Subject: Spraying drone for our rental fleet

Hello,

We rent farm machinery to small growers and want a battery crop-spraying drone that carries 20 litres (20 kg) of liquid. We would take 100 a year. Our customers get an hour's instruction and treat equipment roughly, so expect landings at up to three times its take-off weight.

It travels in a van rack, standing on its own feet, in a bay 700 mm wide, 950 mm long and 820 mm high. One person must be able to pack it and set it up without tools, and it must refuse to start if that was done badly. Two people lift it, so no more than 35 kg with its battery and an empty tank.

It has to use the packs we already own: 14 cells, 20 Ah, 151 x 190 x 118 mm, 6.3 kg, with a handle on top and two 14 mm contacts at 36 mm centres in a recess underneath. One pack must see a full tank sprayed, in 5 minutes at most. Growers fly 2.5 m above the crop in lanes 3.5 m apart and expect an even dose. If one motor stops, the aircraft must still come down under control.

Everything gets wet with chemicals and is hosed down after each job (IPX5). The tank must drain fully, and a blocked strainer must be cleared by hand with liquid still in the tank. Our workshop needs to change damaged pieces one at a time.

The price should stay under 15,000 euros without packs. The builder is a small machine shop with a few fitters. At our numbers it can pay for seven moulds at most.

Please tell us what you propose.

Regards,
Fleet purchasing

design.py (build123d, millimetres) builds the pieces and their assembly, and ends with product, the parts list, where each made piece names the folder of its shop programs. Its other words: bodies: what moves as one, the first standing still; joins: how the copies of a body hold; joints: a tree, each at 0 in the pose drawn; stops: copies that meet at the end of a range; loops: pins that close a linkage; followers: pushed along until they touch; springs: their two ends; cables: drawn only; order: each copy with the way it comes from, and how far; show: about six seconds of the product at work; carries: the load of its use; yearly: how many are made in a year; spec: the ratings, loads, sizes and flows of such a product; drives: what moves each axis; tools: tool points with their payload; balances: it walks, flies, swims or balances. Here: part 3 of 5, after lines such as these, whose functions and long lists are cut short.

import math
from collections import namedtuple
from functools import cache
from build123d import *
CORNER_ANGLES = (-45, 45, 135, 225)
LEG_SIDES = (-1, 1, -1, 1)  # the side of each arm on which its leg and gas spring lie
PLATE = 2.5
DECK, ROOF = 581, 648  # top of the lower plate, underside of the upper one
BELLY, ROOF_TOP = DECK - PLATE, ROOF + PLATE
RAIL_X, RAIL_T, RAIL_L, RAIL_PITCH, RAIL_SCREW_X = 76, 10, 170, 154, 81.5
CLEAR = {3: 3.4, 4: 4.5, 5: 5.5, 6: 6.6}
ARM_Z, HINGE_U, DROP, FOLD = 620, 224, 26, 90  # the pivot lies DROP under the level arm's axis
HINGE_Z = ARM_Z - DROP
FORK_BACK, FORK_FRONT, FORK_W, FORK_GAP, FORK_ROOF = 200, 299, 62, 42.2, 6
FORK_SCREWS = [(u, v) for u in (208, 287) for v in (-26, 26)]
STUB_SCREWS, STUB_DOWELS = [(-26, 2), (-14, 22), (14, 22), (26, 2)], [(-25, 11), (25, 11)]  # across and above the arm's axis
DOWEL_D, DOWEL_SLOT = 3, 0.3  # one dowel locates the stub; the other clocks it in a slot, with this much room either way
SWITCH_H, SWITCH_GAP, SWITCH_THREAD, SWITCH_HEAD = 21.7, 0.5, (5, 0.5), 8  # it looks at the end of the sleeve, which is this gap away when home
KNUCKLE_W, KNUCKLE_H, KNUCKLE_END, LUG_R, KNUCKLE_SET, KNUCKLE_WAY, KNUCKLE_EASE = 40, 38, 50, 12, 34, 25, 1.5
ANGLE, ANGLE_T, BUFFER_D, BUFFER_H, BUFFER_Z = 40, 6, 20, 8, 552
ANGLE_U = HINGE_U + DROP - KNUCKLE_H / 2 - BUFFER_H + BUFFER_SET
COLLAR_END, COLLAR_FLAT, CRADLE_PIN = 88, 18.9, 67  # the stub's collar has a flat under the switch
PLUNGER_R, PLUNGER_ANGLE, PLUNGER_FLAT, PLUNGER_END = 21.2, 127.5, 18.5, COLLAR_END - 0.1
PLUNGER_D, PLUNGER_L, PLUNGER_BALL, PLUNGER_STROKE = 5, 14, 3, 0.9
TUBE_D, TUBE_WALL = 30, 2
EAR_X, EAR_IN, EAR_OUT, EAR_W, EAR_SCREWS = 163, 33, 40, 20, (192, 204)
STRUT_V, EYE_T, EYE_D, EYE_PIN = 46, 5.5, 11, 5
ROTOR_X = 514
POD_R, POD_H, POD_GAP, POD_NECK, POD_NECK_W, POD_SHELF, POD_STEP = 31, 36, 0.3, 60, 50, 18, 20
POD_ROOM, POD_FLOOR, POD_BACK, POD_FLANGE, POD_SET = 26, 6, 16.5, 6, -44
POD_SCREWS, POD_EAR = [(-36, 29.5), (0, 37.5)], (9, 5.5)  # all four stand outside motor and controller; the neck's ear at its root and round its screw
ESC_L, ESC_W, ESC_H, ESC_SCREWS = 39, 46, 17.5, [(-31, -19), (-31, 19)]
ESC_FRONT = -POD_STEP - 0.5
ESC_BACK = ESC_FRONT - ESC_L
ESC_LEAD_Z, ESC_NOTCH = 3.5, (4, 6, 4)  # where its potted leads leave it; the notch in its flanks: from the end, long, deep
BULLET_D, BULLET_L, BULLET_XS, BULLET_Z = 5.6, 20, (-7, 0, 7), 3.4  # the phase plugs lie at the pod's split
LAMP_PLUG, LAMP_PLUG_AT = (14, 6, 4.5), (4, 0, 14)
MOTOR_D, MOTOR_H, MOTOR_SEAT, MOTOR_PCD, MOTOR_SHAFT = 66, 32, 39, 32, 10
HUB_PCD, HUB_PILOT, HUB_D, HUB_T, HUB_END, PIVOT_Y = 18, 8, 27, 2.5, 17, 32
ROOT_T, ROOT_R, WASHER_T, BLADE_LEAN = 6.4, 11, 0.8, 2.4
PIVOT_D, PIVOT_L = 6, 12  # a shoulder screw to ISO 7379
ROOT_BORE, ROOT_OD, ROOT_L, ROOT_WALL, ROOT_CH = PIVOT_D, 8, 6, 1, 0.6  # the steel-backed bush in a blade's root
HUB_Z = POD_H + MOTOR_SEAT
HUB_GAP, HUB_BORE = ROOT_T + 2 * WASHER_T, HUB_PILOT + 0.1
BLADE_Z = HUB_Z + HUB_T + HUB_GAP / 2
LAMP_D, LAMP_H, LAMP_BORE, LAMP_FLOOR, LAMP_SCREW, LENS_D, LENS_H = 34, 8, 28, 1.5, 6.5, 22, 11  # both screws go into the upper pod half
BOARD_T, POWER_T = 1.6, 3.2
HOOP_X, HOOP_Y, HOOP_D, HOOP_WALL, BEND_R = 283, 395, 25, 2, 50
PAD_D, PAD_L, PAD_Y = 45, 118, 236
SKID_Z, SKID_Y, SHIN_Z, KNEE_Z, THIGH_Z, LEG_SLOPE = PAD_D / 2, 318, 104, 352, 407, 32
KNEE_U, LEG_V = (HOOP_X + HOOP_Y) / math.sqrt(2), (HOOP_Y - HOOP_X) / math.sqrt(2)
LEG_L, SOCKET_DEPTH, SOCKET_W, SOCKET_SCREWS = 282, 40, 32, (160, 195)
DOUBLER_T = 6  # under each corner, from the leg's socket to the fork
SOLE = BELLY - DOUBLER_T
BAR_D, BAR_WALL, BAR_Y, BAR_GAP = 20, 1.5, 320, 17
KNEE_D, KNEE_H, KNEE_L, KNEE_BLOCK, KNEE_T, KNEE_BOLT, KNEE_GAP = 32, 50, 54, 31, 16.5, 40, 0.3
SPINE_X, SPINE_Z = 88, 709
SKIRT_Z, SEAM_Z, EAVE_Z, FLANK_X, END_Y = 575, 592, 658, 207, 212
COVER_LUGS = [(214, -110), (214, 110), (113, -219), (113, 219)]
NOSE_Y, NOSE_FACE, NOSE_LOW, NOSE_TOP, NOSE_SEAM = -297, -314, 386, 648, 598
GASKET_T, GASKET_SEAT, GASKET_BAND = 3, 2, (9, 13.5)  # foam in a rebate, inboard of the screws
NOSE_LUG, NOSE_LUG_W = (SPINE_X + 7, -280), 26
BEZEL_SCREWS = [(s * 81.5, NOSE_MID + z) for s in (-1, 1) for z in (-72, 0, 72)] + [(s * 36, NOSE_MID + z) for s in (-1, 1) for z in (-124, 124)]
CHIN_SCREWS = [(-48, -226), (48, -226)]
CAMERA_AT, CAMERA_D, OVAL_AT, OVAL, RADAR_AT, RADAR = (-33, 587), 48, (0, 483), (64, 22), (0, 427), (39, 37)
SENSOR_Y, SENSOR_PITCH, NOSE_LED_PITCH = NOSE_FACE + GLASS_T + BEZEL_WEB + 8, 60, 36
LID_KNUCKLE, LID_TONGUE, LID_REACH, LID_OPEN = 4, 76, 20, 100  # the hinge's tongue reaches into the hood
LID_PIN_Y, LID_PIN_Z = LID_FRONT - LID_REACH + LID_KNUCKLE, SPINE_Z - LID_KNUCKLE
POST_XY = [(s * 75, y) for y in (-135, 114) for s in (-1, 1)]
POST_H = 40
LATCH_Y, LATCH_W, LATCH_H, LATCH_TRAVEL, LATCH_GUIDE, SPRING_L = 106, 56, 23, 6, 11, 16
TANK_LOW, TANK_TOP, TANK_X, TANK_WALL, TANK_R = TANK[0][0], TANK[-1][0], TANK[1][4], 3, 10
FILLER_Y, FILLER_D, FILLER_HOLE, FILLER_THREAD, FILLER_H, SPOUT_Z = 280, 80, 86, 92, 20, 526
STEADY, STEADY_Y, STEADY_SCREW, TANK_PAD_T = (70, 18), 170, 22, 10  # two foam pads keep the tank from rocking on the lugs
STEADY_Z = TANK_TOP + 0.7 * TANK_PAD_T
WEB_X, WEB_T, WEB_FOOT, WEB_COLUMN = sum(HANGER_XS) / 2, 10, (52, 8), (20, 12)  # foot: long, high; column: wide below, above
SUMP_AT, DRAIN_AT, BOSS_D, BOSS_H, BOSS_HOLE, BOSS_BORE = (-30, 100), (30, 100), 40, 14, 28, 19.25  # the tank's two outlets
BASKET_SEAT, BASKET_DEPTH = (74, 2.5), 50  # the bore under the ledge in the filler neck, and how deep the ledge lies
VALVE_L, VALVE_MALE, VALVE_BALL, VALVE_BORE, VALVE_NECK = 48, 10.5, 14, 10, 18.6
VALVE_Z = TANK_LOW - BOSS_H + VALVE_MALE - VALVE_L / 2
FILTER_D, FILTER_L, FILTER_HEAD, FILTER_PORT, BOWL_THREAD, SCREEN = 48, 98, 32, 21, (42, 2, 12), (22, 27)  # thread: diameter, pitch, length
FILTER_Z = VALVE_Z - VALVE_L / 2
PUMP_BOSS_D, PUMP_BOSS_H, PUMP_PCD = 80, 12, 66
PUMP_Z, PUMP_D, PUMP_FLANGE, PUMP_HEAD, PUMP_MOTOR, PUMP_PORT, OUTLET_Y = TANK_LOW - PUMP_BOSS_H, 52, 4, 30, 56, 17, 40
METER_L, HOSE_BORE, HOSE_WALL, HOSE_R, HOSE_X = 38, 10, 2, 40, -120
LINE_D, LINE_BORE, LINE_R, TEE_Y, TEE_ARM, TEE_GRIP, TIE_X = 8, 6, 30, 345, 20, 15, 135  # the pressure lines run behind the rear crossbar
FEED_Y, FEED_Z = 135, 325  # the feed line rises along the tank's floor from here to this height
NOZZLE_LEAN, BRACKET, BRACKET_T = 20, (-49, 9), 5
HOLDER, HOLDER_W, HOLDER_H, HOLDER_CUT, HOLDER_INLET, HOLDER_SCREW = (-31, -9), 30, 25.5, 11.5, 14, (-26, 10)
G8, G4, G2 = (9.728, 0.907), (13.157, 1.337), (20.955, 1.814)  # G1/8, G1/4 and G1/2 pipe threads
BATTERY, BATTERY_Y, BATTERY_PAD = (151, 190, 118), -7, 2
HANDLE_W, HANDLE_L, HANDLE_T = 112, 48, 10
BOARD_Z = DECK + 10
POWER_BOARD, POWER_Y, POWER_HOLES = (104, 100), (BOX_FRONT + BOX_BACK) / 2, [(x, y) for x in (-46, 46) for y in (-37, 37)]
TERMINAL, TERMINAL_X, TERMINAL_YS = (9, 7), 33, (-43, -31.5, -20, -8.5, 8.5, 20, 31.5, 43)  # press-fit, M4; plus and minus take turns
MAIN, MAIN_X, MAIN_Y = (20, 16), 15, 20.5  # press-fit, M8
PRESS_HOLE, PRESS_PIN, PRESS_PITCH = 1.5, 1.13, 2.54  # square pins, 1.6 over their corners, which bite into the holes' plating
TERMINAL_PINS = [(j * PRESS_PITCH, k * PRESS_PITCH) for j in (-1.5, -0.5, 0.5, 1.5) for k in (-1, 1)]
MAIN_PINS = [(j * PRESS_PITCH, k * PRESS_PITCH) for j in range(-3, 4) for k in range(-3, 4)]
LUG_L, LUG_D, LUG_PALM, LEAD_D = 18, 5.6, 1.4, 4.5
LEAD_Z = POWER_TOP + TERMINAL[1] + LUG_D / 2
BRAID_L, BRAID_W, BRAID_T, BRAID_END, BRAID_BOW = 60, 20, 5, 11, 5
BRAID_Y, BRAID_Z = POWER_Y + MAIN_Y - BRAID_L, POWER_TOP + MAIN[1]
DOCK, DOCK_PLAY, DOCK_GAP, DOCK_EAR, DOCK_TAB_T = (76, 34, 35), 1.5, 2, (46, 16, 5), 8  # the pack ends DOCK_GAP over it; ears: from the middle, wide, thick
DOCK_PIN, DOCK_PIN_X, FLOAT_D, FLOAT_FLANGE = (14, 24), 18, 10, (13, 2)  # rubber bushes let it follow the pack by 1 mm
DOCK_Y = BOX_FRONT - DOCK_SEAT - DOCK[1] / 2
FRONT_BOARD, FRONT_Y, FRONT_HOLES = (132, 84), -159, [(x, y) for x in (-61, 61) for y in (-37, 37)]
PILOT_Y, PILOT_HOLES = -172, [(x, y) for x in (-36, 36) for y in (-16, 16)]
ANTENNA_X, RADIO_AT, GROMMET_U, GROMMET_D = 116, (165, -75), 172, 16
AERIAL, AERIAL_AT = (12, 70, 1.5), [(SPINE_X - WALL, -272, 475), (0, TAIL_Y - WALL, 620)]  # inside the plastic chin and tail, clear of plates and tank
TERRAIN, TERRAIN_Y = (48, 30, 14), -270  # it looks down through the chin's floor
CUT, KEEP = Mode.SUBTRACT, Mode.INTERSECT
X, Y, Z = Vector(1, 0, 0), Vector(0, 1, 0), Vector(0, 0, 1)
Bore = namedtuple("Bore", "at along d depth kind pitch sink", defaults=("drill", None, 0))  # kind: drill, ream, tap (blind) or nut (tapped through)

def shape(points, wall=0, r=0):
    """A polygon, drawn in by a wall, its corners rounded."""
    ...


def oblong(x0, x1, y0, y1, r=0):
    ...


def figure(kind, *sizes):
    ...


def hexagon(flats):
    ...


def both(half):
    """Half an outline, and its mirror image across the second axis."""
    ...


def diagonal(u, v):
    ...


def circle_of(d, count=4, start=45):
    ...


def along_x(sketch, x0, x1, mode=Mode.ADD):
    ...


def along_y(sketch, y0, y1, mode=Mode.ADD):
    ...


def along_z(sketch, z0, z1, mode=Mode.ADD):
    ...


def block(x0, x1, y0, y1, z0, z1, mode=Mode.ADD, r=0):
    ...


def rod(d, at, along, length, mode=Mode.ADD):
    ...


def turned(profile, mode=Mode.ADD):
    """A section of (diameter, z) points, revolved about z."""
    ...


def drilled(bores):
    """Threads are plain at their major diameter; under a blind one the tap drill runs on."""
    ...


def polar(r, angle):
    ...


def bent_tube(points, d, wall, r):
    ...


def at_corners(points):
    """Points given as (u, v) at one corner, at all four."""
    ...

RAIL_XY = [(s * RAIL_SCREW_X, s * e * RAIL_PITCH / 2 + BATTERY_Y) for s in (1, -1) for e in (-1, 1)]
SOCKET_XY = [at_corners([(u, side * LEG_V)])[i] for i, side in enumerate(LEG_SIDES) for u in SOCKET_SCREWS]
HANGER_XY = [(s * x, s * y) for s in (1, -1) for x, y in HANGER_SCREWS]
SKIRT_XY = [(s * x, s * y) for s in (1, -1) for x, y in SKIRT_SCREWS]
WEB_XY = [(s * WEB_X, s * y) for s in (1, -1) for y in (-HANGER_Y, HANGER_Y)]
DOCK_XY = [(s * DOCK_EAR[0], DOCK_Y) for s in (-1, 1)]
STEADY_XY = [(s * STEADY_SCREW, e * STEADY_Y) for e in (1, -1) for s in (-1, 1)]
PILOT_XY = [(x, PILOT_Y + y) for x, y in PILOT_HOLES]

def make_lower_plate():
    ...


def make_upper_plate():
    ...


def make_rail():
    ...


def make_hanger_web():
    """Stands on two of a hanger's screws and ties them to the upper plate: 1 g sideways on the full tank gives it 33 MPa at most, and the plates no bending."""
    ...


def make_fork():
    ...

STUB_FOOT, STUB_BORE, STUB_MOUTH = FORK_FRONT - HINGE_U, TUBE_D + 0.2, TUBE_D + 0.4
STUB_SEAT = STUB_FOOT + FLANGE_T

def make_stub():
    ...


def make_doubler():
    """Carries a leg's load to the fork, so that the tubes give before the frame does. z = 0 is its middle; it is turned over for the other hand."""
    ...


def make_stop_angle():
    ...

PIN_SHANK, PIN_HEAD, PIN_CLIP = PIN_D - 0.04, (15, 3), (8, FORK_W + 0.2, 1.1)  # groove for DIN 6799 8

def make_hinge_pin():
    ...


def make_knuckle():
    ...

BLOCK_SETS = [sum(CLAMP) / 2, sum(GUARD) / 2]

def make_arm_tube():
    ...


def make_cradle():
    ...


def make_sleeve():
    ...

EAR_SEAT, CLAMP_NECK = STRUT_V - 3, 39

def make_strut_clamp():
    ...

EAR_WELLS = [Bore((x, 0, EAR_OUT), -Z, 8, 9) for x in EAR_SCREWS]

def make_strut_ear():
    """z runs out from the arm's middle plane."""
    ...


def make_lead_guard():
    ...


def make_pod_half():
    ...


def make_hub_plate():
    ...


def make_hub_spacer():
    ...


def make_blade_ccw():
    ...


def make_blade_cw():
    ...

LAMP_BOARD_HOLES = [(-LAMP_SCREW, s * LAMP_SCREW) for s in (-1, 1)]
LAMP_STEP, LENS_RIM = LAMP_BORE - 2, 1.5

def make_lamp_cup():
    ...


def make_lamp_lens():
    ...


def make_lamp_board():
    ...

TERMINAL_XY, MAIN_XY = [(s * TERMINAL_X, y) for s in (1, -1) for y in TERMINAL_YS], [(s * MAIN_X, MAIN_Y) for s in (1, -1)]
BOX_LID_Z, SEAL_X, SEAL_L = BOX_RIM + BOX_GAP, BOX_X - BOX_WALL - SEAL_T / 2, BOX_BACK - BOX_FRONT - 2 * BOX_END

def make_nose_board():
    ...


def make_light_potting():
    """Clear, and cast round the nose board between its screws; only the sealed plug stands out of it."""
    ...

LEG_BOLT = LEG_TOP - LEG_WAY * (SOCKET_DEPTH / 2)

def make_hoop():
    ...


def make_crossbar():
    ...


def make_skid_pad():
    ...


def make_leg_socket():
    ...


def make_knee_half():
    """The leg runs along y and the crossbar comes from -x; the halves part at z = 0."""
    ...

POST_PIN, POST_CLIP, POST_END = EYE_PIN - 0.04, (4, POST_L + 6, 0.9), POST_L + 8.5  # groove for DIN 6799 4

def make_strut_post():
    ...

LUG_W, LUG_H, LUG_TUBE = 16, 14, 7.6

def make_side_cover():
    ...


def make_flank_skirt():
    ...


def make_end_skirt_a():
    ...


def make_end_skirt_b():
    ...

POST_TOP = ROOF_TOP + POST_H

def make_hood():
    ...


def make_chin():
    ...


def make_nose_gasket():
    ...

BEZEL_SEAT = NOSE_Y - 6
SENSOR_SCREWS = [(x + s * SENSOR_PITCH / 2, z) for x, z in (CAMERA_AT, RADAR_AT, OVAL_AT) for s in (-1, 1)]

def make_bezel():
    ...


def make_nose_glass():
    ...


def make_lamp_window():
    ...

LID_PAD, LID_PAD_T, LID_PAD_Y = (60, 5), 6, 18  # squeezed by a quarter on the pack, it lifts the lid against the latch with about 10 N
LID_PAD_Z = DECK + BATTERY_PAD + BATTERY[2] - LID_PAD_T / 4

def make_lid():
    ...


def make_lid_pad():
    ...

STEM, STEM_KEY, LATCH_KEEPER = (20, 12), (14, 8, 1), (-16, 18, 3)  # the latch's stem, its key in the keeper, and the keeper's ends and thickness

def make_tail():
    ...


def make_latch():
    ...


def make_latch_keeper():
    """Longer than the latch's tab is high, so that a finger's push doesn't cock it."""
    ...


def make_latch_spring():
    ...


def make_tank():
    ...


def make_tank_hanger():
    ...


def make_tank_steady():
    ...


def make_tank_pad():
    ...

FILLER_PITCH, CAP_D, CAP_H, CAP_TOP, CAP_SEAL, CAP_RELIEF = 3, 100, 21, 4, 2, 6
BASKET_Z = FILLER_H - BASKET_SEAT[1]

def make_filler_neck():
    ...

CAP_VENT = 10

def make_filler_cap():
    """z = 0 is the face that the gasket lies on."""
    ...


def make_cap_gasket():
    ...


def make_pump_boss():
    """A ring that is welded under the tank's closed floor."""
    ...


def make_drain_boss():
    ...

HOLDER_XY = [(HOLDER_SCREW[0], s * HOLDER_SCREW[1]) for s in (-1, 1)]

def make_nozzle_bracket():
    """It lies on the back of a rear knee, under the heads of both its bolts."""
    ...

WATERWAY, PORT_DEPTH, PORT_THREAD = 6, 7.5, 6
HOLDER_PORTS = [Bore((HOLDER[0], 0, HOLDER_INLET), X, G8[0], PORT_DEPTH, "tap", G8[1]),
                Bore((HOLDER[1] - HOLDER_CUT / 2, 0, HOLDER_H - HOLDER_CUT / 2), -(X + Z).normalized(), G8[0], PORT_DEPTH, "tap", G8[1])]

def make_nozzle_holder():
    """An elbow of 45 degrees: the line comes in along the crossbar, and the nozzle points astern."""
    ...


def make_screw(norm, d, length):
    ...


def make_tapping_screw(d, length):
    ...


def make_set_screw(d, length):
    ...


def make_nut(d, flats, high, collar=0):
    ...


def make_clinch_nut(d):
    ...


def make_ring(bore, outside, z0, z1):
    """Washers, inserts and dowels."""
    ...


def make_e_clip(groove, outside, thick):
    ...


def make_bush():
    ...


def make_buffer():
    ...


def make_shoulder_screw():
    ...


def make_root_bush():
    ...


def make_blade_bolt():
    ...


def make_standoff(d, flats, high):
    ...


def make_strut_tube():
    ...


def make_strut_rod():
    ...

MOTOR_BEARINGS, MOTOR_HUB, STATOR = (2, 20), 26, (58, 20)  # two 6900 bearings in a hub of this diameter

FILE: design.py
@cache
def make_motor_base():
    with BuildPart() as base:
        turned([(22, 0), (MOTOR_D - 6, 0), (MOTOR_D - 3, 4), (MOTOR_HUB + 14, 4), (MOTOR_HUB + 14, 7.5), (MOTOR_HUB, 7.5), (MOTOR_HUB, 26), (22, 26), (22, 20), (19, 20), (19, 8), (22, 8)])
        for x, y in circle_of(MOTOR_PCD):
            rod(4, (x, y, 0), Z, 7, CUT)
    return base.part


@cache
def make_motor_windings():
    with BuildPart() as stator:
        with BuildSketch(Plane.XY.offset(8)):
            Circle(19)
            with PolarLocations(STATOR[0] / 2 - 5.3, 24):
                Rectangle(10.4, 4.2)
            Circle(MOTOR_HUB / 2, mode=CUT)
        extrude(amount=STATOR[1])
    return stator.part


@cache
def make_motor_bearing():
    return make_ring(MOTOR_SHAFT + 0.06, 22, 0, 6)


@cache
def make_motor_bell():
    with BuildPart() as bell:
        turned([(0, -1), (14, -1), (14, 1.9), (MOTOR_SHAFT, 1.9), (MOTOR_SHAFT, 26.1), (14, 26.1), (14, 28.5), (MOTOR_D - 4, 28.5), (MOTOR_D - 4, 5), (MOTOR_D, 5), (MOTOR_D, MOTOR_H - 3.5), (MOTOR_D - 13, MOTOR_H),
                (HUB_D + 3, MOTOR_H), (HUB_D, MOTOR_SEAT), (HUB_PILOT, MOTOR_SEAT), (HUB_PILOT, MOTOR_SEAT + 2 * HUB_T + HUB_GAP), (0, MOTOR_SEAT + 2 * HUB_T + HUB_GAP)])
        with BuildSketch(Plane.XY.offset(8)):  # magnets
            with PolarLocations(STATOR[0] / 2 + 1.3, 28):
                Rectangle(2, 5.4)
        extrude(amount=STATOR[1])
        for x, y in circle_of(44, 8, 0):
            rod(8, (x, y, 28), Z, 5, CUT)  # cooling holes
        for x, y in circle_of(HUB_PCD):
            rod(3, (x, y, MOTOR_SEAT), -Z, 8, CUT)
    return bell.part


@cache
def make_controller():
    with BuildPart() as esc:
        block(ESC_BACK, ESC_FRONT, -ESC_W / 2, ESC_W / 2, 0, ESC_H, r=3)
        block(ESC_BACK, -MOTOR_D / 2 - 3, -ESC_W / 2, ESC_W / 2, 0, ESC_H + 3, r=3)
        for y in range(-16, 17, 8):
            block(-POD_NECK, -POD_STEP, y - 2, y + 2, ESC_H, ESC_H + 3, CUT)  # fins
        for x, y in ESC_SCREWS:
            rod(CLEAR[3], (x, y, 0), Z, ESC_H, CUT)
            block(x - 4, x + 8, *sorted((y - math.copysign(4, y), y * 2)), 4, ESC_H + 3, CUT)
        start, length, deep = ESC_NOTCH
        for s in (-1, 1):
            block(ESC_BACK + start, ESC_BACK + start + length, *sorted((s * (ESC_W / 2 - deep), s * ESC_W)), ESC_H - deep, ESC_H + 3, CUT)
    return esc.part


@cache
def make_phase_plug():
    """Pin and socket, pushed together in their sleeves."""
    with BuildPart() as plug:
        rod(BULLET_D, (0, -BULLET_L / 2, 0), Y, BULLET_L)
        chamfer(plug.edges().filter_by(GeomType.CIRCLE), 0.8)
    return plug.part


@cache
def make_lamp_plug():
    with BuildPart() as plug:
        Box(*LAMP_PLUG)
        chamfer(plug.edges().filter_by(Axis.X).group_by(Axis.Z)[-1], 1)  # its key
    return plug.part


@cache
def make_plunger():
    """z = 0 is its nose, whose lip is rolled in over the ball."""
    with BuildPart() as body:
        rod(PLUNGER_D, (0, 0, 0), -Z, PLUNGER_L)
        chamfer(body.edges().filter_by(GeomType.CIRCLE), 0.4)
        rod(PLUNGER_BALL - 0.08, (0, 0, 0), -Z, 1, CUT)
        rod(PLUNGER_BALL + 0.1, (0, 0, -0.18), -Z, 0.6 * PLUNGER_L, CUT)
        along_z(hexagon(2.5), -PLUNGER_L, 2 - PLUNGER_L, CUT)
    return body.part


@cache
def make_plunger_ball():
    with BuildPart() as ball:
        with Locations((0, 0, PLUNGER_STROKE - PLUNGER_BALL / 2)):
            Sphere(PLUNGER_BALL / 2)
    return ball.part


SWITCH_L = COLLAR_END - SWITCH_GAP - STUB_FOOT


@cache
def make_arm_switch():
    """Its head seats on the back of the stub's flange, which sets the gap."""
    with BuildPart() as switch:
        rod(SWITCH_THREAD[0], (0, 0, 0), Z, SWITCH_L)
        along_z(hexagon(6), -SWITCH_HEAD, 0)
    return switch.part


HANDLE_Z = BATTERY[2] - 1 - HANDLE_T / 2


@cache
def make_battery():
    w, length, h = BATTERY
    half, reach = HANDLE_W / 2 + 0.5, HANDLE_T / 2 + 0.05
    with BuildPart() as pack:
        block(-w / 2, w / 2, -length / 2, length / 2, 0, h, r=8)
        chamfer(pack.faces().filter_by(Axis.Z).edges(), 3)
        along_y(shape(both([(w, -1), (w, h - 12 - w / 2), (w / 2 - 13, h + 1)])), -length, length, KEEP)
        y, roof = DOCK_Y - BATTERY_Y, DOCK[2] - BATTERY_PAD + DOCK_GAP
        for wide, high in ((DOCK[0] / 2, roof), (DOCK_EAR[0] + DOCK_EAR[1] / 2, 10)):  # room for the socket and its ears
            block(-wide - DOCK_PLAY, wide + DOCK_PLAY, y - DOCK[1] / 2 - DOCK_PLAY, length / 2, 0, high, CUT)
        drilled([Bore((s * DOCK_PIN_X, y, roof), Z, DOCK_PIN[0] + 0.1, DOCK_PIN[1], sink=DOCK_PIN[0] + 3) for s in (-1, 1)])  # its contacts
        block(-half, half, -HANDLE_L - 28, reach, HANDLE_Z - reach, h, CUT)  # the handle lies in this, with room for fingers
        rod(5.2, (-half - 4, 0, HANDLE_Z), X, 2 * half + 8, CUT)
    return pack.part


@cache
def make_battery_handle():
    """Folded; it turns about x."""
    half = HANDLE_W / 2
    with BuildPart() as handle:
        along_x(Pos(-HANDLE_L / 2, 0) * figure(SlotCenterToCenter, HANDLE_L, HANDLE_T), -half, half)
        block(8 - half, half - 8, HANDLE_T / 2 - HANDLE_L, 2 * HANDLE_T, -HANDLE_T, HANDLE_T, CUT, r=6)
        for s in (-1, 1):
            rod(5, (s * half, 0, 0), s * X, 4)
    return handle.part


@cache
def make_dock():
    """Two pins stand up into the pack; their tabs reach back into the power box."""
    (ear, wide, thick), (pin, high), bolt, top = DOCK_EAR, DOCK_PIN, BRAID_Y - DOCK_Y, BRAID_Z - DECK
    with BuildPart() as dock:
        block(-DOCK[0] / 2, DOCK[0] / 2, -DOCK[1] / 2, DOCK[1] / 2, 0, DOCK[2], r=3)
        along_z(figure(SlotCenterToCenter, 2 * ear, wide), 0, thick)
        for s in (-1, 1):
            rod(FLOAT_D, (s * ear, 0, 0), Z, thick, CUT)
            rod(pin, (s * DOCK_PIN_X, 0, DOCK[2]), Z, high)
            block(s * MAIN_X - BRAID_W / 2, s * MAIN_X + BRAID_W / 2, 0, bolt + BRAID_W / 2, top - DOCK_TAB_T, top, r=2)
            rod(8, (s * MAIN_X, bolt, top), -Z, DOCK_TAB_T, CUT)
        chamfer(dock.edges().group_by(Axis.Z)[-1], 2)
    return dock.part


@cache
def make_float_bush():
    """The screw clamps its steel sleeve."""
    thick, (flange, high) = DOCK_EAR[2], FLOAT_FLANGE
    with BuildPart() as bush:
        turned([(4.3, 0), (FLOAT_D, 0), (FLOAT_D, thick), (flange, thick), (flange, thick + high), (4.3, thick + high)])
    return bush.part


@cache
def make_braid():
    """Pressed ends, and a bow between them that takes up the socket's float. It runs along y from its first hole."""
    with BuildPart() as braid:
        with BuildSketch(Plane.YZ):
            with BuildLine():
                under = ThreePointArc((BRAID_END, 0), (BRAID_L / 2, BRAID_BOW), (BRAID_L - BRAID_END, 0))
                over = ThreePointArc(*[under @ t + (0, BRAID_T) for t in (0, 0.5, 1)])
                for t, end in ((0, -BRAID_W / 2), (1, BRAID_L + BRAID_W / 2)):
                    Polyline(under @ t, (end, 0), (end, BRAID_T), over @ t)
            make_face()
        extrude(amount=BRAID_W / 2, both=True)
        drilled([Bore((0, y, 0), Z, 8.5, BRAID_T) for y in (0, BRAID_L)])
    return braid.part


@cache
def make_lead_lug():
    """The lead leaves along +x."""
    with BuildPart() as lug:
        along_z(figure(Circle, 4.25) + oblong(0, 7, -LUG_D / 2 + 0.5, LUG_D / 2 - 0.5), 0, LUG_PALM)
        rod(LUG_D, (6, 0, LUG_D / 2), X, LUG_L - 6)
        Hole(2.15)
    return lug.part


def terminal(size, pins, d, deep):
    """A tapped brass block whose pins are pressed into the board."""
    with BuildPart() as body:
        block(-size[0] / 2, size[0] / 2, -size[0] / 2, size[0] / 2, 0, size[1])
        with BuildSketch():
            with Locations(*pins):
                Rectangle(PRESS_PIN, PRESS_PIN)
        extrude(amount=-POWER_T)
        rod(d, (0, 0, size[1]), -Z, deep, CUT)
    return body.part


MAIN_TAP, TERMINAL_TAP = 12, 6.5


@cache
def make_main_terminal():
    return terminal(MAIN, MAIN_PINS, 8, MAIN_TAP)


@cache
def make_lead_terminal():
    return terminal(TERMINAL, TERMINAL_PINS, 4, TERMINAL_TAP)


@cache
def make_pilot():
    with BuildPart() as pilot:
        block(-41, 41, -21, 21, 0, 2, r=4)
        block(-29, 29, -21, 21, 0, 16, r=4)
        for x, y in PILOT_HOLES:
            rod(CLEAR[3], (x, y, 0), Z, 2, CUT)
    return pilot.part


@cache
def make_antenna():
    with BuildPart() as antenna:
        rod(44, (0, 0, 0), Z, 15)
        fillet(antenna.edges().sort_by(Axis.Z)[-1], 5)
    return antenna.part


@cache
def make_radio():
    with BuildPart() as radio:
        block(-20, 20, -16, 16, 0, 14, r=3)
    return radio.part


@cache
def make_aerial():
    with BuildPart() as aerial:
        along_y(figure(RectangleRounded, *AERIAL[:2], 2), -AERIAL[2], 0)
    return aerial.part


@cache
def make_terrain_radar():
    with BuildPart() as radar:
        along_z(figure(RectangleRounded, *TERRAIN[:2], 3), 0, TERRAIN[2])
    return radar.part


def sensor_body(w, h, depth):
    """A module behind the bezel, with two ears; it looks along -y, and its gap in the window is sealed with silicone."""
    along_y(oblong(-SENSOR_PITCH / 2 - 5, SENSOR_PITCH / 2 + 5, -6, 6, 3), 0, 2)
    along_y(oblong(-w / 2, w / 2, -h / 2, h / 2, 4), 0, depth)
    for s in (-1, 1):
        rod(CLEAR[3], (s * SENSOR_PITCH / 2, 0, 0), Y, 2, CUT)


@cache
def make_camera():
    front = NOSE_FACE - SENSOR_Y
    with BuildPart() as camera:
        sensor_body(40, 40, 22)
        rod(CAMERA_D, (0, 0, 0), -Y, -front)
        rod(CAMERA_D - 5, (0, front, 0), Y, 1.5, CUT)
        rod(24, (0, front, 0), Y, 3)  # M12 lens in its hood
        rod(18, (0, front, 0), Y, 1, CUT)
    return camera.part


@cache
def make_radar():
    with BuildPart() as radar:
        sensor_body(48, 40, 16)
        along_y(figure(RectangleRounded, *RADAR, 3), NOSE_FACE - SENSOR_Y, 0)
    return radar.part


@cache
def make_grommet():
    """Pushed in from above: a cone leads its lip through the plate."""
    with BuildPart() as grommet:
        turned([(12, -3), (15, -3), (GROMMET_D + 1.4, -0.5), (GROMMET_D + 1.4, 0), (GROMMET_D, 0), (GROMMET_D, PLATE), (21, PLATE), (21, PLATE + 2), (12, PLATE + 2)])
    return grommet.part


@cache
def make_vent():
    """Lets air in as the tank empties and keeps the liquid in; z = 0 is the cap's top."""
    with BuildPart() as vent:
        turned([(8, 2), (16, 2), (16, 0), (CAP_VENT, 0), (CAP_VENT, -CAP_TOP), (CAP_VENT + 0.7, -CAP_TOP), (CAP_VENT - 0.8, -CAP_TOP - 2.5), (8, -CAP_TOP - 2.5)])
    return vent.part


BARB_L, BARB_BORE = 22, 7

BARB = [(BARB_BORE, -4), (HOSE_BORE, -4), (HOSE_BORE, 13), (HOSE_BORE + 1, 13), (HOSE_BORE, 17), (HOSE_BORE + 1, 17), (HOSE_BORE - 0.4, BARB_L), (BARB_BORE, BARB_L)]


def barb(x, z):
    """A tail for the suction hose, pointing toward -x."""
    with BuildPart(mode=Mode.PRIVATE) as tail:
        turned(BARB)
    add(Pos(x, 0, z) * Rot(0, -90, 0) * tail.part)


@cache
def make_filter_head():
    """z = 0 lies on the stop valve. The liquid goes down into the strainer, out through its mesh, and up round it to the tail."""
    (d, _, length), spigot = BOWL_THREAD, SCREEN[0] - 0.1
    with BuildPart() as head:
        turned([(12, 10), (G2[0], 10), (G2[0], 0), (26, 0), (26, -7), (FILTER_D, -9), (FILTER_D, -FILTER_HEAD), (d, -FILTER_HEAD), (d, -FILTER_HEAD - length), (d - 6, -FILTER_HEAD - length),
                (d - 6, -13), (spigot, -13), (spigot, -FILTER_HEAD - 4), (12, -FILTER_HEAD - 4)])
        along_z(hexagon(27) - figure(Circle, 6), -8, 0)
        barb(-FILTER_D / 2, -FILTER_PORT)
        rod(BARB_BORE, (-SCREEN[1] / 2, 0, -FILTER_PORT), -X, FILTER_D / 2, CUT)
    return head.part


@cache
def make_filter_bowl():
    d, floor = BOWL_THREAD[0], 3 - FILTER_L
    with BuildPart() as bowl:
        turned([(0, floor + 6), (SCREEN[0], floor + 6), (SCREEN[0], floor), (d - 4, floor), (d, floor + 2), (d, -FILTER_HEAD), (FILTER_D, -FILTER_HEAD), (FILTER_D, floor + 1), (FILTER_D - 8, -FILTER_L), (0, -FILTER_L)])
        for x, y in circle_of(FILTER_D, 8):  # ribs for the hand
            rod(4, (x, y, floor + 4), Z, 40)
    return bowl.part


@cache
def make_strainer():
    """It stands on the peg in the bowl and comes out with it."""
    with BuildPart() as strainer:
        add(make_ring(*SCREEN, 3 - FILTER_L, 2 - FILTER_HEAD))
        window = oblong(-7, 7, 11 - FILTER_L, -FILTER_HEAD - 6, 2)  # 50 mesh, 3,000 mm2 in all
        along_x(window, -SCREEN[1], SCREEN[1], CUT)
        along_y(window, -SCREEN[1], SCREEN[1], CUT)
    return strainer.part


@cache
def make_filler_basket():
    """z = 0 lies on the ledge in the neck."""
    top, low = BASKET_SEAT[0] - 1, 60
    with BuildPart() as basket:
        turned([(0, -BASKET_DEPTH), (low, -BASKET_DEPTH), (top, 0), (FILLER_D - 1, 0), (FILLER_D - 1, 2), (top - 3, 2), (low - 3, 1.5 - BASKET_DEPTH), (0, 1.5 - BASKET_DEPTH)])
        for turn in (0, 60, 120):
            extrude(Rot(0, 0, turn) * (Plane.XZ * oblong(-12, 12, 4 - BASKET_DEPTH, -8, 3)), FILLER_D / 2, both=True, mode=CUT)  # windows of 30 mesh
    return basket.part


@cache
def make_drain_valve():
    """The ball is at the origin, the male end up and the stem along y."""
    seat, end = VALVE_L / 2 - VALVE_MALE, VALVE_L / 2
    with BuildPart() as valve:
        turned([(0, -end), (24, -end), (24, seat), (G2[0], seat), (G2[0], end - 1.2), (G2[0] - 2.4, end), (0, end)])
        for z0, z1 in ((seat - 5, seat), (-end, 13 - end)):
            along_z(hexagon(25), z0, z1)
        rod(10, (0, 0, 0), Y, VALVE_NECK)
        rod(G2[0], (0, 0, -end), Z, 11, CUT)
        rod(VALVE_BORE, (0, 0, -end), Z, VALVE_L, CUT)
        rod(5.2, (0, 0, 0), Y, VALVE_NECK, CUT)
        Sphere(VALVE_BALL / 2 + 0.05, mode=CUT)
    return valve.part


@cache
def make_drain_handle():
    """Shut: the ball's bore and the handle lie across the pipe."""
    with BuildPart() as handle:
        Sphere(VALVE_BALL / 2)
        rod(5, (0, 0, 0), Y, VALVE_NECK + 1)
        rod(VALVE_BORE, (-VALVE_BALL, 0, 0), X, 2 * VALVE_BALL, CUT)
        along_y(figure(Circle, 5) + figure(SlotOverall, 26, 5.5), VALVE_NECK + 0.3, 30)
    return handle.part


@cache
def make_pump():
    """z = 0 is the face that lies on its boss. It draws from -x and delivers along y."""
    low, port = -PUMP_HEAD - PUMP_MOTOR, (0, 0, -PUMP_PORT)
    with BuildPart() as pump:
        turned([(0, 0), (PUMP_BOSS_D - 2, 0), (PUMP_BOSS_D - 2, -PUMP_FLANGE), (PUMP_D, -PUMP_FLANGE), (PUMP_D, -PUMP_HEAD), (48, -PUMP_HEAD - 4), (48, low + 18), (0, low + 18)])
        barb(-PUMP_D / 2, -PUMP_PORT)
        rod(22, port, Y, OUTLET_Y)
        rod(16, Vector(port) - Z * 5, Z, 10, CUT)
        rod(BARB_BORE, port, -X, PUMP_D, CUT)
        rod(BARB_BORE, port, Y, OUTLET_Y, CUT)
        rod(G4[0], (0, OUTLET_Y, -PUMP_PORT), -Y, 10, CUT)
        rod(6.06, (0, 0, low + 18), Z, 30, CUT)
        for x, y in circle_of(PUMP_PCD):
            rod(CLEAR[4], (x, y, 0), -Z, PUMP_FLANGE, CUT)
    return pump.part


@cache
def make_pump_rotor():
    with BuildPart() as rotor:
        turned([(0, 0), (40, 0), (44, 2), (44, 17.5), (6, 17.5), (6, 47), (0, 47)])
    return rotor.part


@cache
def make_flow_meter():
    end = -METER_L - TEE_GRIP
    with BuildPart() as meter:
        turned([(WATERWAY, 8), (G4[0], 8), (G4[0], 0), (20, 0), (20, -6), (30, -8), (30, 8 - METER_L), (14, -METER_L), (14, end), (LINE_D, end), (LINE_D, -METER_L), (WATERWAY, -METER_L)])
    return meter.part


FITTING_L, FITTING_GRIP = 21, 18.5


@cache
def make_line_fitting():
    with BuildPart() as fitting:
        along_z(hexagon(14), 0, 5)
        turned([(0, -PORT_THREAD), (G8[0], -PORT_THREAD), (G8[0], 5), (13.8, 5), (13.8, FITTING_L - 3), (10, FITTING_L - 3), (10, FITTING_L - 1.5), (13, FITTING_L - 1.5), (13, FITTING_L), (0, FITTING_L)])
        rod(LINE_D, (0, 0, FITTING_L), -Z, FITTING_GRIP, CUT)
        Hole(WATERWAY / 2)
    return fitting.part


@cache
def make_tee():
    """Its stem points along z."""
    with BuildPart() as tee:
        rod(13, (-TEE_ARM, 0, 0), X, 2 * TEE_ARM)
        rod(12.8, (0, 0, 0), Z, TEE_ARM + 4)
        for way, reach in ((X, TEE_ARM), (-X, TEE_ARM), (Z, TEE_ARM + 4)):
            rod(LINE_D, way * reach, -way, TEE_GRIP, CUT)
        rod(WATERWAY, (-TEE_ARM, 0, 0), X, 2 * TEE_ARM, CUT)
        rod(WATERWAY - 1, (0, 0, 0), Z, TEE_ARM, CUT)
    return tee.part


PORT_Z, LINE_Y, LINE_V = PUMP_Z - PUMP_PORT, BAR_Y + (BAR_D + LINE_D) / 2, LEG_V + KNEE_T + BRACKET_T + HOLDER_INLET
HOSE_PATH = [(SUMP_AT[0] - FILTER_D / 2, SUMP_AT[1], FILTER_Z - FILTER_PORT), (HOSE_X, SUMP_AT[1], FILTER_Z - FILTER_PORT), (HOSE_X, 0, PORT_Z), (-PUMP_D / 2, 0, PORT_Z)]
TEE = Pos(0, TEE_Y, KNEE_Z) * Rot(135, 0, 0)  # its stem passes under the crossbar
FEED_PATH = [(0, OUTLET_Y + METER_L, PORT_Z), (0, FEED_Y, PORT_Z), (0, FEED_Y + FEED_Z - PORT_Z, FEED_Z), (0, TEE_Y - KNEE_Z + FEED_Z, FEED_Z), tuple((TEE * Pos(0, 0, TEE_ARM + 4 - TEE_GRIP)).position)]
BRANCH_PATH = [(TEE_ARM - TEE_GRIP, TEE_Y, 0), (45, TEE_Y, 0), (95, LINE_Y, 0), (LINE_Y - LINE_V * math.sqrt(2), LINE_Y, 0), (*diagonal(KNEE_U + HOLDER[0] - FITTING_L + FITTING_GRIP, LINE_V), 0)]


@cache
def make_hose():
    return bent_tube(HOSE_PATH, HOSE_BORE + 2 * HOSE_WALL, HOSE_WALL, HOSE_R)


@cache
def make_feed_line():
    return bent_tube(FEED_PATH, LINE_D, (LINE_D - LINE_BORE) / 2, LINE_R)


@cache
def make_branch_line():
    return bent_tube(BRANCH_PATH, LINE_D, (LINE_D - LINE_BORE) / 2, LINE_R)


@cache
def make_line_tie():
    """Round the crossbar, which runs along x, and the line behind it."""
    gap, slope = LINE_Y - BAR_Y, math.degrees(math.acos((BAR_D - LINE_D) / 2 / (LINE_Y - BAR_Y)))
    with BuildPart() as tie:
        for t, mode in ((1.2, Mode.ADD), (0, CUT)):
            with BuildSketch(mode=Mode.PRIVATE) as loop:
                big, small = polar(BAR_D / 2 + t, slope), polar(LINE_D / 2 + t, slope)
                with BuildLine():
                    back = ThreePointArc(big, (-BAR_D / 2 - t, 0), (big[0], -big[1]))
                    front = ThreePointArc((gap + small[0], small[1]), (gap + LINE_D / 2 + t, 0), (gap + small[0], -small[1]))
                    for end in (0, 1):
                        Line(back @ end, front @ end)
                make_face()
            along_x(loop.sketch, -2.4, 2.4, mode)
        block(-3.8, 3.8, gap + LINE_D / 2 + 0.4, gap + LINE_D / 2 + 6, -3.5, 3.5)  # its head
    return tie.part


@cache
def make_nozzle():
    """The jet strikes a sloping face and leaves as a flat fan toward +x."""
    with BuildPart() as nozzle:
        along_z(hexagon(14), 0, 6)
        turned([(0, -PORT_THREAD), (G8[0], -PORT_THREAD), (G8[0], 6), (12, 6), (12, 22), (10, 24), (0, 24)])
        rod(4, (0, 0, -PORT_THREAD), Z, 19, CUT)
        rod(1.8, (0, 0, 0), Z, 17, CUT)
        along_y(shape([(-1.5, 16), (9, 16), (9, 22.8), (-1.5, 20)], r=1.2), -8, 8, CUT)
    return nozzle.part


# ---------------------------------------------------------------- where the copies stand
FLIP = Rot(180, 0, 0)
SIDES = [Rot(0, 0, 0), Rot(0, 0, 180)]
CORNERS = [Rot(0, 0, a) for a in CORNER_ANGLES]
ARMS = [c * Pos(HINGE_U + DROP, 0, HINGE_Z) * Rot(0, FOLD, 0) for c in CORNERS]
AXIAL = Rot(0, 90, 0)  # lays a turned piece along the arm
LEVEL = [c * Pos(HINGE_U, 0, ARM_Z) * AXIAL for c in CORNERS]
PODS = [a * Pos(ROTOR_X, 0, 0) * Rot(flip, 0, 0) for a in ARMS for flip in (0, 180)]
PIVOTS = [p * Pos(0, s * PIVOT_Y, 0) for p in PODS for s in (1, -1)]
BLADE_SPOTS = [(a, up, up * s) for a in ARMS for up in (1, -1) for s in (1, -1)]
BLADES = [a * Pos(ROTOR_X, s * PIVOT_Y, up * BLADE_Z) * Rot(0, 0, 180 + s * BLADE_LEAN) for a, up, s in BLADE_SPOTS]
SPINS = [-1 if (i // 2 + i) % 2 == 0 else 1 for i in range(8)]  # seen from above; neighbours and partners turn opposite ways
LAMPS = [a * Pos(ROTOR_X + POD_R, 0, 0) * AXIAL for a in ARMS]
LEGS = [c * Pos(0, s * LEG_V, 0) for c, s in zip(CORNERS, LEG_SIDES)]
OUTWARD = [Rot(-90 * s, 0, 0) for s in LEG_SIDES]  # z toward the leg's side of the arm
KNEES = [leg * Pos(KNEE_U, 0, KNEE_Z) * out for leg, out in zip(LEGS, OUTWARD)]
EARS = [a * Pos(EAR_X, 0, -DROP) * out for a, out in zip(ARMS, OUTWARD)]
CHEEKS = [a * Pos(0, 0, -DROP) * out * f for a, out in zip(ARMS, OUTWARD) for f in (SIDES[0], FLIP)]
STRUT_RUN = Vector(KNEE_U - KNEE_BOLT - HINGE_U, 0, KNEE_Z - HINGE_Z + EAR_X)
STRUTS = [c * Pos(HINGE_U, s * STRUT_V, HINGE_Z - EAR_X) * Plane((0, 0, 0), x_dir=STRUT_RUN, z_dir=Y).location for c, s in zip(CORNERS, LEG_SIDES)]
HINGES = [c * Pos(HINGE_U, 0, HINGE_Z) * out for c, out in zip(CORNERS, OUTWARD)]
POWER, FRONT = Pos(0, POWER_Y, BOARD_Z), Pos(0, FRONT_Y, BOARD_Z)
TERMINALS = [POWER * Pos(x, y, POWER_T) * SIDES[x < 0] for x, y in TERMINAL_XY]
SEALS = [Pos(s * SEAL_X, POWER_Y, LEAD_Z) * Plane(origin=(0, 0, 0), x_dir=Y, z_dir=up * X).location for up in (-1, 1) for s in (1, -1)]  # the lower pair first
PLUNGERS = [p * Pos(*polar(PLUNGER_R, PLUNGER_ANGLE), PLUNGER_END) for p in LEVEL]
PUMP, FILLER = Pos(0, 0, PUMP_Z), Pos(0, FILLER_Y, SPOUT_Z)
REAR_KNEES, KNEE_PACKING = KNEES[1:3], (0, BRACKET_T, BRACKET_T, 0)
HOLDERS = [k * Pos(0, 0, KNEE_T + BRACKET_T) for k in REAR_KNEES]
FORWARD, AFT = Rot(90, 0, 0), Rot(-90, 0, 0)  # z toward the nose, toward the tail
LATCH = Pos(0, LATCH_Y, SPINE_Z + 0.2)
KEEPER = LATCH * Pos(0, 0, -LATCH_GUIDE - 0.5 - LATCH_KEEPER[2])
PACK = Pos(0, BATTERY_Y, DECK + BATTERY_PAD)
DRAIN, STOP_VALVE, FILTER = Pos(*DRAIN_AT, VALVE_Z), Pos(*SUMP_AT, VALVE_Z), Pos(*SUMP_AT, FILTER_Z)
FITTINGS = [h * Pos(HOLDER_PORTS[0].at) * Rot(0, -90, 0) for h in HOLDERS]
NOZZLES = [Pos((h * Pos(HOLDER_PORTS[1].at)).position) * AFT * Rot(0, 0, 90 - s * NOZZLE_LEAN) for h, s in zip(HOLDERS, (1, -1))]
AERIALS = [Pos(AERIAL_AT[0]) * Rot(0, 0, -90), Pos(AERIAL_AT[1])]
lock_nut, washer = make_nut(5, 8, 4.7, 1.5), make_ring(6.4, 14, 0, WASHER_T)


def on_level(spots, z, turn=Rot(0, 0, 0)):
    return [Pos(x, y, z) * turn for x, y in spots]


if __name__ == "__main__":
    assembly = Compound(children=[
        Pos(0, 0, BELLY) * make_lower_plate(),  # Lower plate-1
        Pos(0, 0, ROOF) * make_upper_plate(),  # Upper plate-1
        *[p * make_clinch_nut(4) for p in on_level(SKIRT_XY, DECK) + on_level(DOCK_XY, BELLY, FLIP) + on_level(POST_XY, ROOF, FLIP)],  # Large plate nut
        *[p * make_clinch_nut(3) for p in on_level(PILOT_XY, ROOF, FLIP)],  # Small plate nut
        *[Pos(0, BATTERY_Y, DECK) * s * Pos(RAIL_X, 0, 0) * make_rail() for s in SIDES],  # Rail
        *[p * make_screw("ISO7380", 4, 10) for p in on_level(RAIL_XY, BELLY, FLIP) + on_level(RAIL_XY, ROOF_TOP)],  # Rail screw
        *[c * make_fork() for c in CORNERS],  # Hinge fork
        *[p * make_screw("ISO7380", 5, 12) for p in on_level(at_corners(FORK_SCREWS[2:]), BELLY, FLIP) + on_level(at_corners(FORK_SCREWS), ROOF_TOP)],  # Fork screw
        *[c * Pos(0, 0, BELLY - DOUBLER_T / 2) * Rot(90 - 90 * s, 0, 0) * make_doubler() for c, s in zip(CORNERS, LEG_SIDES)],  # Leg doubler
        *[c * Pos(ANGLE_U, 0, SOLE) * make_stop_angle() for c in CORNERS],  # Stop angle
        *[p * make_screw("ISO7380", 5, 25) for p in on_level(at_corners(FORK_SCREWS[:2]), SOLE - ANGLE_T, FLIP)],  # Angle screw
        *[c * Pos(ANGLE_U, 0, BUFFER_Z) * Rot(0, -90, 0) * make_buffer() for c in CORNERS],  # Buffer
        *[p * make_stub() for p in LEVEL],  # Lock stub
        *[p * Pos(-h, v, STUB_SEAT) * make_screw("ISO7380", 5, 16) for p in LEVEL for v, h in STUB_SCREWS],  # Stub screw
        *[p * Pos(-h, v, STUB_FOOT - 5) * make_ring(0, DOWEL_D, 0, 10) for p in LEVEL for v, h in STUB_DOWELS],  # Stub dowel
        *[p * Pos(-SWITCH_H, 0, STUB_FOOT) * make_arm_switch() for p in LEVEL],  # Arm switch
        *[p * make_plunger() for p in PLUNGERS],  # Lock plunger
        *[p * make_plunger_ball() for p in PLUNGERS],  # Plunger ball
        *[h * Pos(0, 0, -FORK_W / 2) * make_hinge_pin() for h in HINGES],  # Hinge pin
        *[h * Pos(0, 0, PIN_CLIP[1] - FORK_W / 2 + 0.05) * make_e_clip(8, 16, 1) for h in HINGES],  # Hinge clip
        *[a * make_knuckle() for a in ARMS],  # Knuckle
        *[h * f * Pos(0, 0, KNUCKLE_W / 2) * make_bush() for h in HINGES for f in (SIDES[0], FLIP)],  # Hinge bush
        *[a * make_arm_tube() for a in ARMS],  # Arm tube
        *[a * Pos(x, s * (TUBE_D / 2 - TUBE_WALL), 0) * Rot(-90 * s, 0, 0) * make_ring(0, 3, 0, 6) for a in ARMS for x in (KNUCKLE_SET, *BLOCK_SETS) for s in (-1, 1)],  # Tube pin
        *[a * AXIAL * make_cradle() for a in ARMS],  # Thread cradle
        *[a * Pos(CRADLE_PIN, 0, TUBE_WALL - TUBE_D / 2) * FLIP * make_ring(0, 3, 0, 5) for a in ARMS],  # Cradle pin
        *[a * AXIAL * make_sleeve() for a in ARMS],  # Lock sleeve
        *[a * make_strut_clamp() for a in ARMS],  # Strut clamp
        *[p * make_strut_ear() for p in CHEEKS],  # Strut ear
        *[p * Pos(x, 0, EAR_OUT - EAR_WELLS[0].depth) * make_screw("ISO4762", 4, 20) for p in CHEEKS for x in EAR_SCREWS],  # Clamp screw
        *[e * Pos(0, 0, EAR_SEAT) * make_shoulder_screw() for e in EARS],  # Ear screw
        *[s * make_strut_tube() for s in STRUTS],  # Gas spring tube
        *[s * Pos(STRUT_RUN.length, 0, 0) * make_strut_rod() for s in STRUTS],  # Gas spring rod
        *[a * make_lead_guard() for a in ARMS],  # Lead guard
        *[p * make_pod_half() for p in PODS],  # Pod half
        *[p * Pos(*POD_SCREWS[0], POD_FLANGE) * make_screw("ISO4762", 4, 12) for p in PODS],  # Pod neck screw
        *[p * Pos(*POD_SCREWS[1], POD_FLANGE) * make_screw("ISO4762", 4, 12) for p in PODS],  # Pod flange screw
        *[p * Pos(POD_SET, 0, POD_SHELF - 0.1) * make_set_screw(3, 5) for p in PODS],  # Pod set screw
        *[p * Pos(0, 0, POD_SHELF) * make_controller() for p in PODS],  # Motor controller
        *[p * Pos(x, 0, BULLET_Z) * make_phase_plug() for p in PODS for x in BULLET_XS],  # Phase plug
        *[p * Pos(LAMP_PLUG_AT) * make_lamp_plug() for p in PODS[::2]],  # Lamp plug
        *[p * Pos(x, y, POD_SHELF + 4) * make_screw("ISO4762", 3, 10) for p in PODS for x, y in ESC_SCREWS],  # Controller screw
        *[p * Pos(0, 0, POD_H) * make_motor_base() for p in PODS],  # Motor base
        *[p * Pos(0, 0, POD_H) * make_motor_windings() for p in PODS],  # Motor windings
        *[p * Pos(0, 0, POD_H + z) * make_motor_bearing() for p in PODS for z in MOTOR_BEARINGS],  # Motor bearing
        *[p * Pos(0, 0, POD_H) * make_motor_bell() for p in PODS],  # Motor bell
        *[p * Pos(x, y, POD_H - POD_FLOOR) * FLIP * make_screw("ISO4762", 4, 12) for p in PODS for x, y in circle_of(MOTOR_PCD)],  # Motor screw
        *[p * Pos(0, 0, z) * make_hub_plate() for p in PODS for z in (HUB_Z, HUB_Z + HUB_T + HUB_GAP)],  # Hub plate
        *[p * Pos(0, 0, HUB_Z + HUB_T) * make_hub_spacer() for p in PODS],  # Hub spacer
        *[p * Pos(x, y, HUB_Z + 2 * HUB_T + HUB_GAP) * make_screw("ISO7380", 3, 20) for p in PODS for x, y in circle_of(HUB_PCD)],  # Hub screw
        *[b * make_blade_ccw() for k, b in enumerate(BLADES) if SPINS[k // 2] > 0],  # Blade CCW
        *[b * make_blade_cw() for k, b in enumerate(BLADES) if SPINS[k // 2] < 0],  # Blade CW
        *[b * Pos(0, 0, -ROOT_L / 2) * make_root_bush() for b in BLADES],  # Blade bush
        *[p * Pos(0, 0, z) * washer for p in PIVOTS for z in (HUB_Z + HUB_T, BLADE_Z + ROOT_T / 2)],  # Blade washer
        *[p * Pos(0, 0, HUB_Z + 2 * HUB_T + HUB_GAP - PIVOT_L) * make_blade_bolt() for p in PIVOTS],  # Blade bolt
        *[p * Pos(0, 0, HUB_Z - 1) * make_ring(5.3, 10, 0, 1) for p in PIVOTS],  # Nut washer
        *[p * Pos(0, 0, HUB_Z - 1) * FLIP * lock_nut for p in PIVOTS],  # Blade nut
        *[p * make_lamp_cup() for p in LAMPS],  # Lamp cup
        *[p * Pos(0, 0, LAMP_FLOOR) * make_lamp_board() for p in LAMPS],  # Lamp board
        *[p * Pos(x, y, LAMP_FLOOR + BOARD_T) * make_screw("ISO7380", 3, 8) for p in LAMPS for x, y in LAMP_BOARD_HOLES],  # Lamp screw
        *[p * Pos(0, 0, LAMP_H - LENS_RIM) * make_lamp_lens() for p in LAMPS],  # Lamp lens
        *[s * make_hoop() for s in SIDES],  # Hoop
        *[s * Pos(HOOP_X, y, SKID_Z) * FORWARD * make_skid_pad() for s in SIDES for y in (-PAD_Y, PAD_Y)],  # Skid pad
        *[leg * make_leg_socket() for leg in LEGS],  # Leg socket
        *[p * make_screw("ISO7380", 6, 20) for p in on_level(SOCKET_XY, DECK)],  # Socket screw
        *[leg * Pos(LEG_BOLT) * out * FLIP * Pos(0, 0, SOCKET_W / 2) * make_screw("ISO7380", 5, 40) for leg, out in zip(LEGS, OUTWARD)],  # Leg bolt
        *[leg * Pos(LEG_BOLT) * out * Pos(0, 0, SOCKET_W / 2) * lock_nut for leg, out in zip(LEGS, OUTWARD)],  # Leg nut
        *[Pos(0, 0, KNEE_Z) * s * make_crossbar() for s in SIDES[::-1]],  # Crossbar
        *[k * f * make_knee_half() for k in KNEES for f in (SIDES[0], FLIP)],  # Knee half
        *[k * f * Pos(x, 0, KNEE_T + z) * make_ring(5.3, 15, 0, 1) for k, t in zip(KNEES, KNEE_PACKING) for f, x, z in ((SIDES[0], 0, t), (SIDES[0], -KNEE_BOLT, t), (FLIP, 0, 0))],  # Knee washer
        *[k * Pos(0, 0, KNEE_T + 1) * make_screw("ISO7380", 5, 45) for k in KNEES[::3]],  # Knee bolt
        *[k * Pos(-KNEE_BOLT, 0, KNEE_T + 1) * make_screw("ISO7380", 5, 40) for k in KNEES[::3]],  # Post bolt
        *[h * Pos(0, 0, 1) * make_screw("ISO7380", 5, 50) for h in HOLDERS],  # Rear knee bolt
        *[h * Pos(-KNEE_BOLT, 0, 1) * make_screw("ISO7380", 5, 45) for h in HOLDERS],  # Rear post bolt
        *[k * FLIP * Pos(0, 0, KNEE_T + 1) * lock_nut for k in KNEES],  # Knee nut
        *[k * FLIP * Pos(-KNEE_BOLT, 0, KNEE_T) * make_strut_post() for k in KNEES],  # Strut post
        *[k * FLIP * Pos(-KNEE_BOLT, 0, KNEE_T + POST_CLIP[1] + 0.1) * make_e_clip(4, 9, 0.7) for k in KNEES],  # Post clip
        *[s * make_flank_skirt() for s in SIDES],  # Flank skirt
        *[s * make_end_skirt_a() for s in SIDES],  # End skirt A
        *[s * make_end_skirt_b() for s in SIDES],  # End skirt B
        *[p * make_screw("ISO7380", 4, 8) for p in on_level(SKIRT_XY, BELLY - PLATE, FLIP)],  # Skirt screw
        *[s * make_side_cover() for s in SIDES],  # Side cover
        *[p * make_tapping_screw(3.5, 25) for p in [s * Pos(x, y, SEAM_Z + LUG_H) for s in SIDES for x, y in COVER_LUGS] + [Pos(s * NOSE_LUG[0], NOSE_LUG[1], NOSE_SEAM + LUG_H) for s in (-1, 1)]],  # Lug screw
        Pos(0, 0, 0) * make_chin(),  # Chin-1
        Pos(0, 0, 0) * make_hood(),  # Hood-1
        Pos(0, 0, 0) * make_tail(),  # Tail cover-1
        *[p * make_tapping_screw(3.5, 13) for p in on_level(CHIN_SCREWS, DECK) + [KEEPER * FLIP]],  # Cover screw
        *[p * make_standoff(4, 7, POST_H) for p in on_level(POST_XY, ROOF_TOP)],  # Cover post
        *[p * make_screw("ISO7380", 4, 10) for p in on_level(POST_XY, POST_TOP + 2.5)],  # Hood screw
        Pos(0, NOSE_Y - GASKET_SEAT, 0) * make_nose_gasket(),  # Nose gasket-1
        Pos(0, 0, 0) * make_bezel(),  # Bezel-1
        *[Pos(x, BEZEL_SEAT, z) * FORWARD * make_tapping_screw(2.9, 13) for x, z in BEZEL_SCREWS],  # Bezel screw
        Pos(0, NOSE_FACE, 0) * make_nose_glass(),  # Nose glass-1
        Pos(OVAL_AT[0], NOSE_FACE, OVAL_AT[1]) * make_lamp_window(),  # Lamp window-1
        Pos(CAMERA_AT[0], SENSOR_Y, CAMERA_AT[1]) * make_camera(),  # Camera-1
        Pos(RADAR_AT[0], SENSOR_Y, RADAR_AT[1]) * make_radar(),  # Radar-1
        Pos(OVAL_AT[0], SENSOR_Y + BOARD_T, OVAL_AT[1]) * FORWARD * make_nose_board(),  # Nose board-1
        Pos(OVAL_AT[0], SENSOR_Y + BOARD_T, OVAL_AT[1]) * FORWARD * make_light_potting(),  # Light potting-1
        *[Pos(x, SENSOR_Y + (BOARD_T if z == OVAL_AT[1] else 2), z) * AFT * make_tapping_screw(2.9, 9.5) for x, z in SENSOR_SCREWS],  # Sensor screw
        Pos(0, 0, 0) * make_lid(),  # Lid-1
        Pos(0, LID_PAD_Y, LID_PAD_Z) * make_lid_pad(),  # Lid pad-1
        *[Pos(s * (LID_TONGUE / 2 + 10), LID_PIN_Y, LID_PIN_Z) * Rot(0, -90 * s, 0) * make_ring(0, 3, 0, 20) for s in (-1, 1)],  # Lid pin
        LATCH * make_latch(),  # Latch-1
        KEEPER * make_latch_keeper(),  # Latch keeper-1
        Pos(0, LATCH_Y + STEM[1] / 2, SPINE_Z - LATCH_GUIDE + 4.5) * AFT * make_latch_spring(),  # Latch spring-1
        Pos(0, 0, 0) * make_tank(),  # Tank-1
        *[s * make_tank_hanger() for s in SIDES],  # Tank hanger
        *[p * make_ring(5, 6, -10, 0) for p in on_level(HANGER_XY, BELLY)],  # Hanger insert
        *[p * make_hanger_web() for p in on_level(WEB_XY, DECK)],  # Hanger web
        *[p * make_screw("ISO7380", 5, 20) for p in on_level(HANGER_XY, DECK + WEB_FOOT[1])],  # Hanger screw
        *[p * make_screw("ISO7380", 5, 12) for p in on_level(WEB_XY, ROOF_TOP)],  # Web screw
        *[Pos(0, s * STEADY_Y, STEADY_Z) * make_tank_steady() for s in (1, -1)],  # Tank steady
        *[Pos(0, s * STEADY_Y, STEADY_Z - TANK_PAD_T) * make_tank_pad() for s in (1, -1)],  # Tank pad
        *[p * make_tapping_screw(3.5, 13) for p in on_level(STEADY_XY, DECK)],  # Steady screw
        FILLER * make_filler_neck(),  # Filler neck-1
        FILLER * Pos(0, 0, BASKET_Z) * make_filler_basket(),  # Filler basket-1
        FILLER * Pos(0, 0, FILLER_H - 0.3) * make_cap_gasket(),  # Cap gasket-1
        FILLER * Pos(0, 0, FILLER_H + CAP_SEAL - 0.3) * make_filler_cap(),  # Filler cap-1

        FILLER * Pos(0, 0, FILLER_H + CAP_SEAL - 0.3 + CAP_TOP) * make_vent(),  # Cap vent-1
        Pos(*DRAIN_AT, TANK_LOW) * make_drain_boss(),  # Drain boss-1
        DRAIN * make_drain_valve(),  # Drain valve-1
        DRAIN * make_drain_handle(),  # Drain handle-1
        Pos(*SUMP_AT, TANK_LOW) * make_drain_boss(),  # Sump boss-1
        STOP_VALVE * make_drain_valve(),  # Stop valve-1
        STOP_VALVE * AXIAL * make_drain_handle(),  # Stop handle-1
        FILTER * make_filter_head(),  # Filter head-1
        FILTER * make_filter_bowl(),  # Filter bowl-1
        FILTER * make_strainer(),  # Strainer-1
        Pos(0, 0, TANK_LOW) * make_pump_boss(),  # Pump boss-1
        *[p * make_ring(4, 5, -8, 0) for p in on_level(circle_of(PUMP_PCD), PUMP_Z, FLIP)],  # Pump insert
        PUMP * make_pump(),  # Pump-1
        PUMP * Pos(0, 0, -PUMP_HEAD - PUMP_MOTOR) * make_pump_rotor(),  # Pump rotor-1
        *[p * make_screw("ISO7380", 4, 12) for p in on_level(circle_of(PUMP_PCD), PUMP_Z - PUMP_FLANGE, FLIP)],  # Pump screw
        Pos(0, 0, 0) * make_hose(),  # Hose-1
        *[Pos(end) * AXIAL * make_ring(HOSE_BORE + 2 * HOSE_WALL, HOSE_BORE + 2 * HOSE_WALL + 1.6, -11, -5) for end in HOSE_PATH[::3]],  # Hose clip
        Pos(0, OUTLET_Y, PORT_Z) * FORWARD * make_flow_meter(),  # Flow meter-1
        Pos(0, 0, 0) * make_feed_line(),  # Feed line-1
        TEE * make_tee(),  # Line tee-1
        *[Pos(0, 0, KNEE_Z) * Rot(0, turn, 0) * make_branch_line() for turn in (0, 180)],  # Branch line
        *[Pos(s * TIE_X, BAR_Y, KNEE_Z) * make_line_tie() for s in (1, -1)],  # Line tie
        *[k * Pos(0, 0, KNEE_T) * make_nozzle_bracket() for k in REAR_KNEES],  # Nozzle bracket
        *[h * make_nozzle_holder() for h in HOLDERS],  # Nozzle holder
        *[h * Pos(x, y, HOLDER_H) * make_screw("ISO7380", 4, 30) for h in HOLDERS for x, y in HOLDER_XY],  # Holder screw
        *[p * make_line_fitting() for p in FITTINGS],  # Line fitting
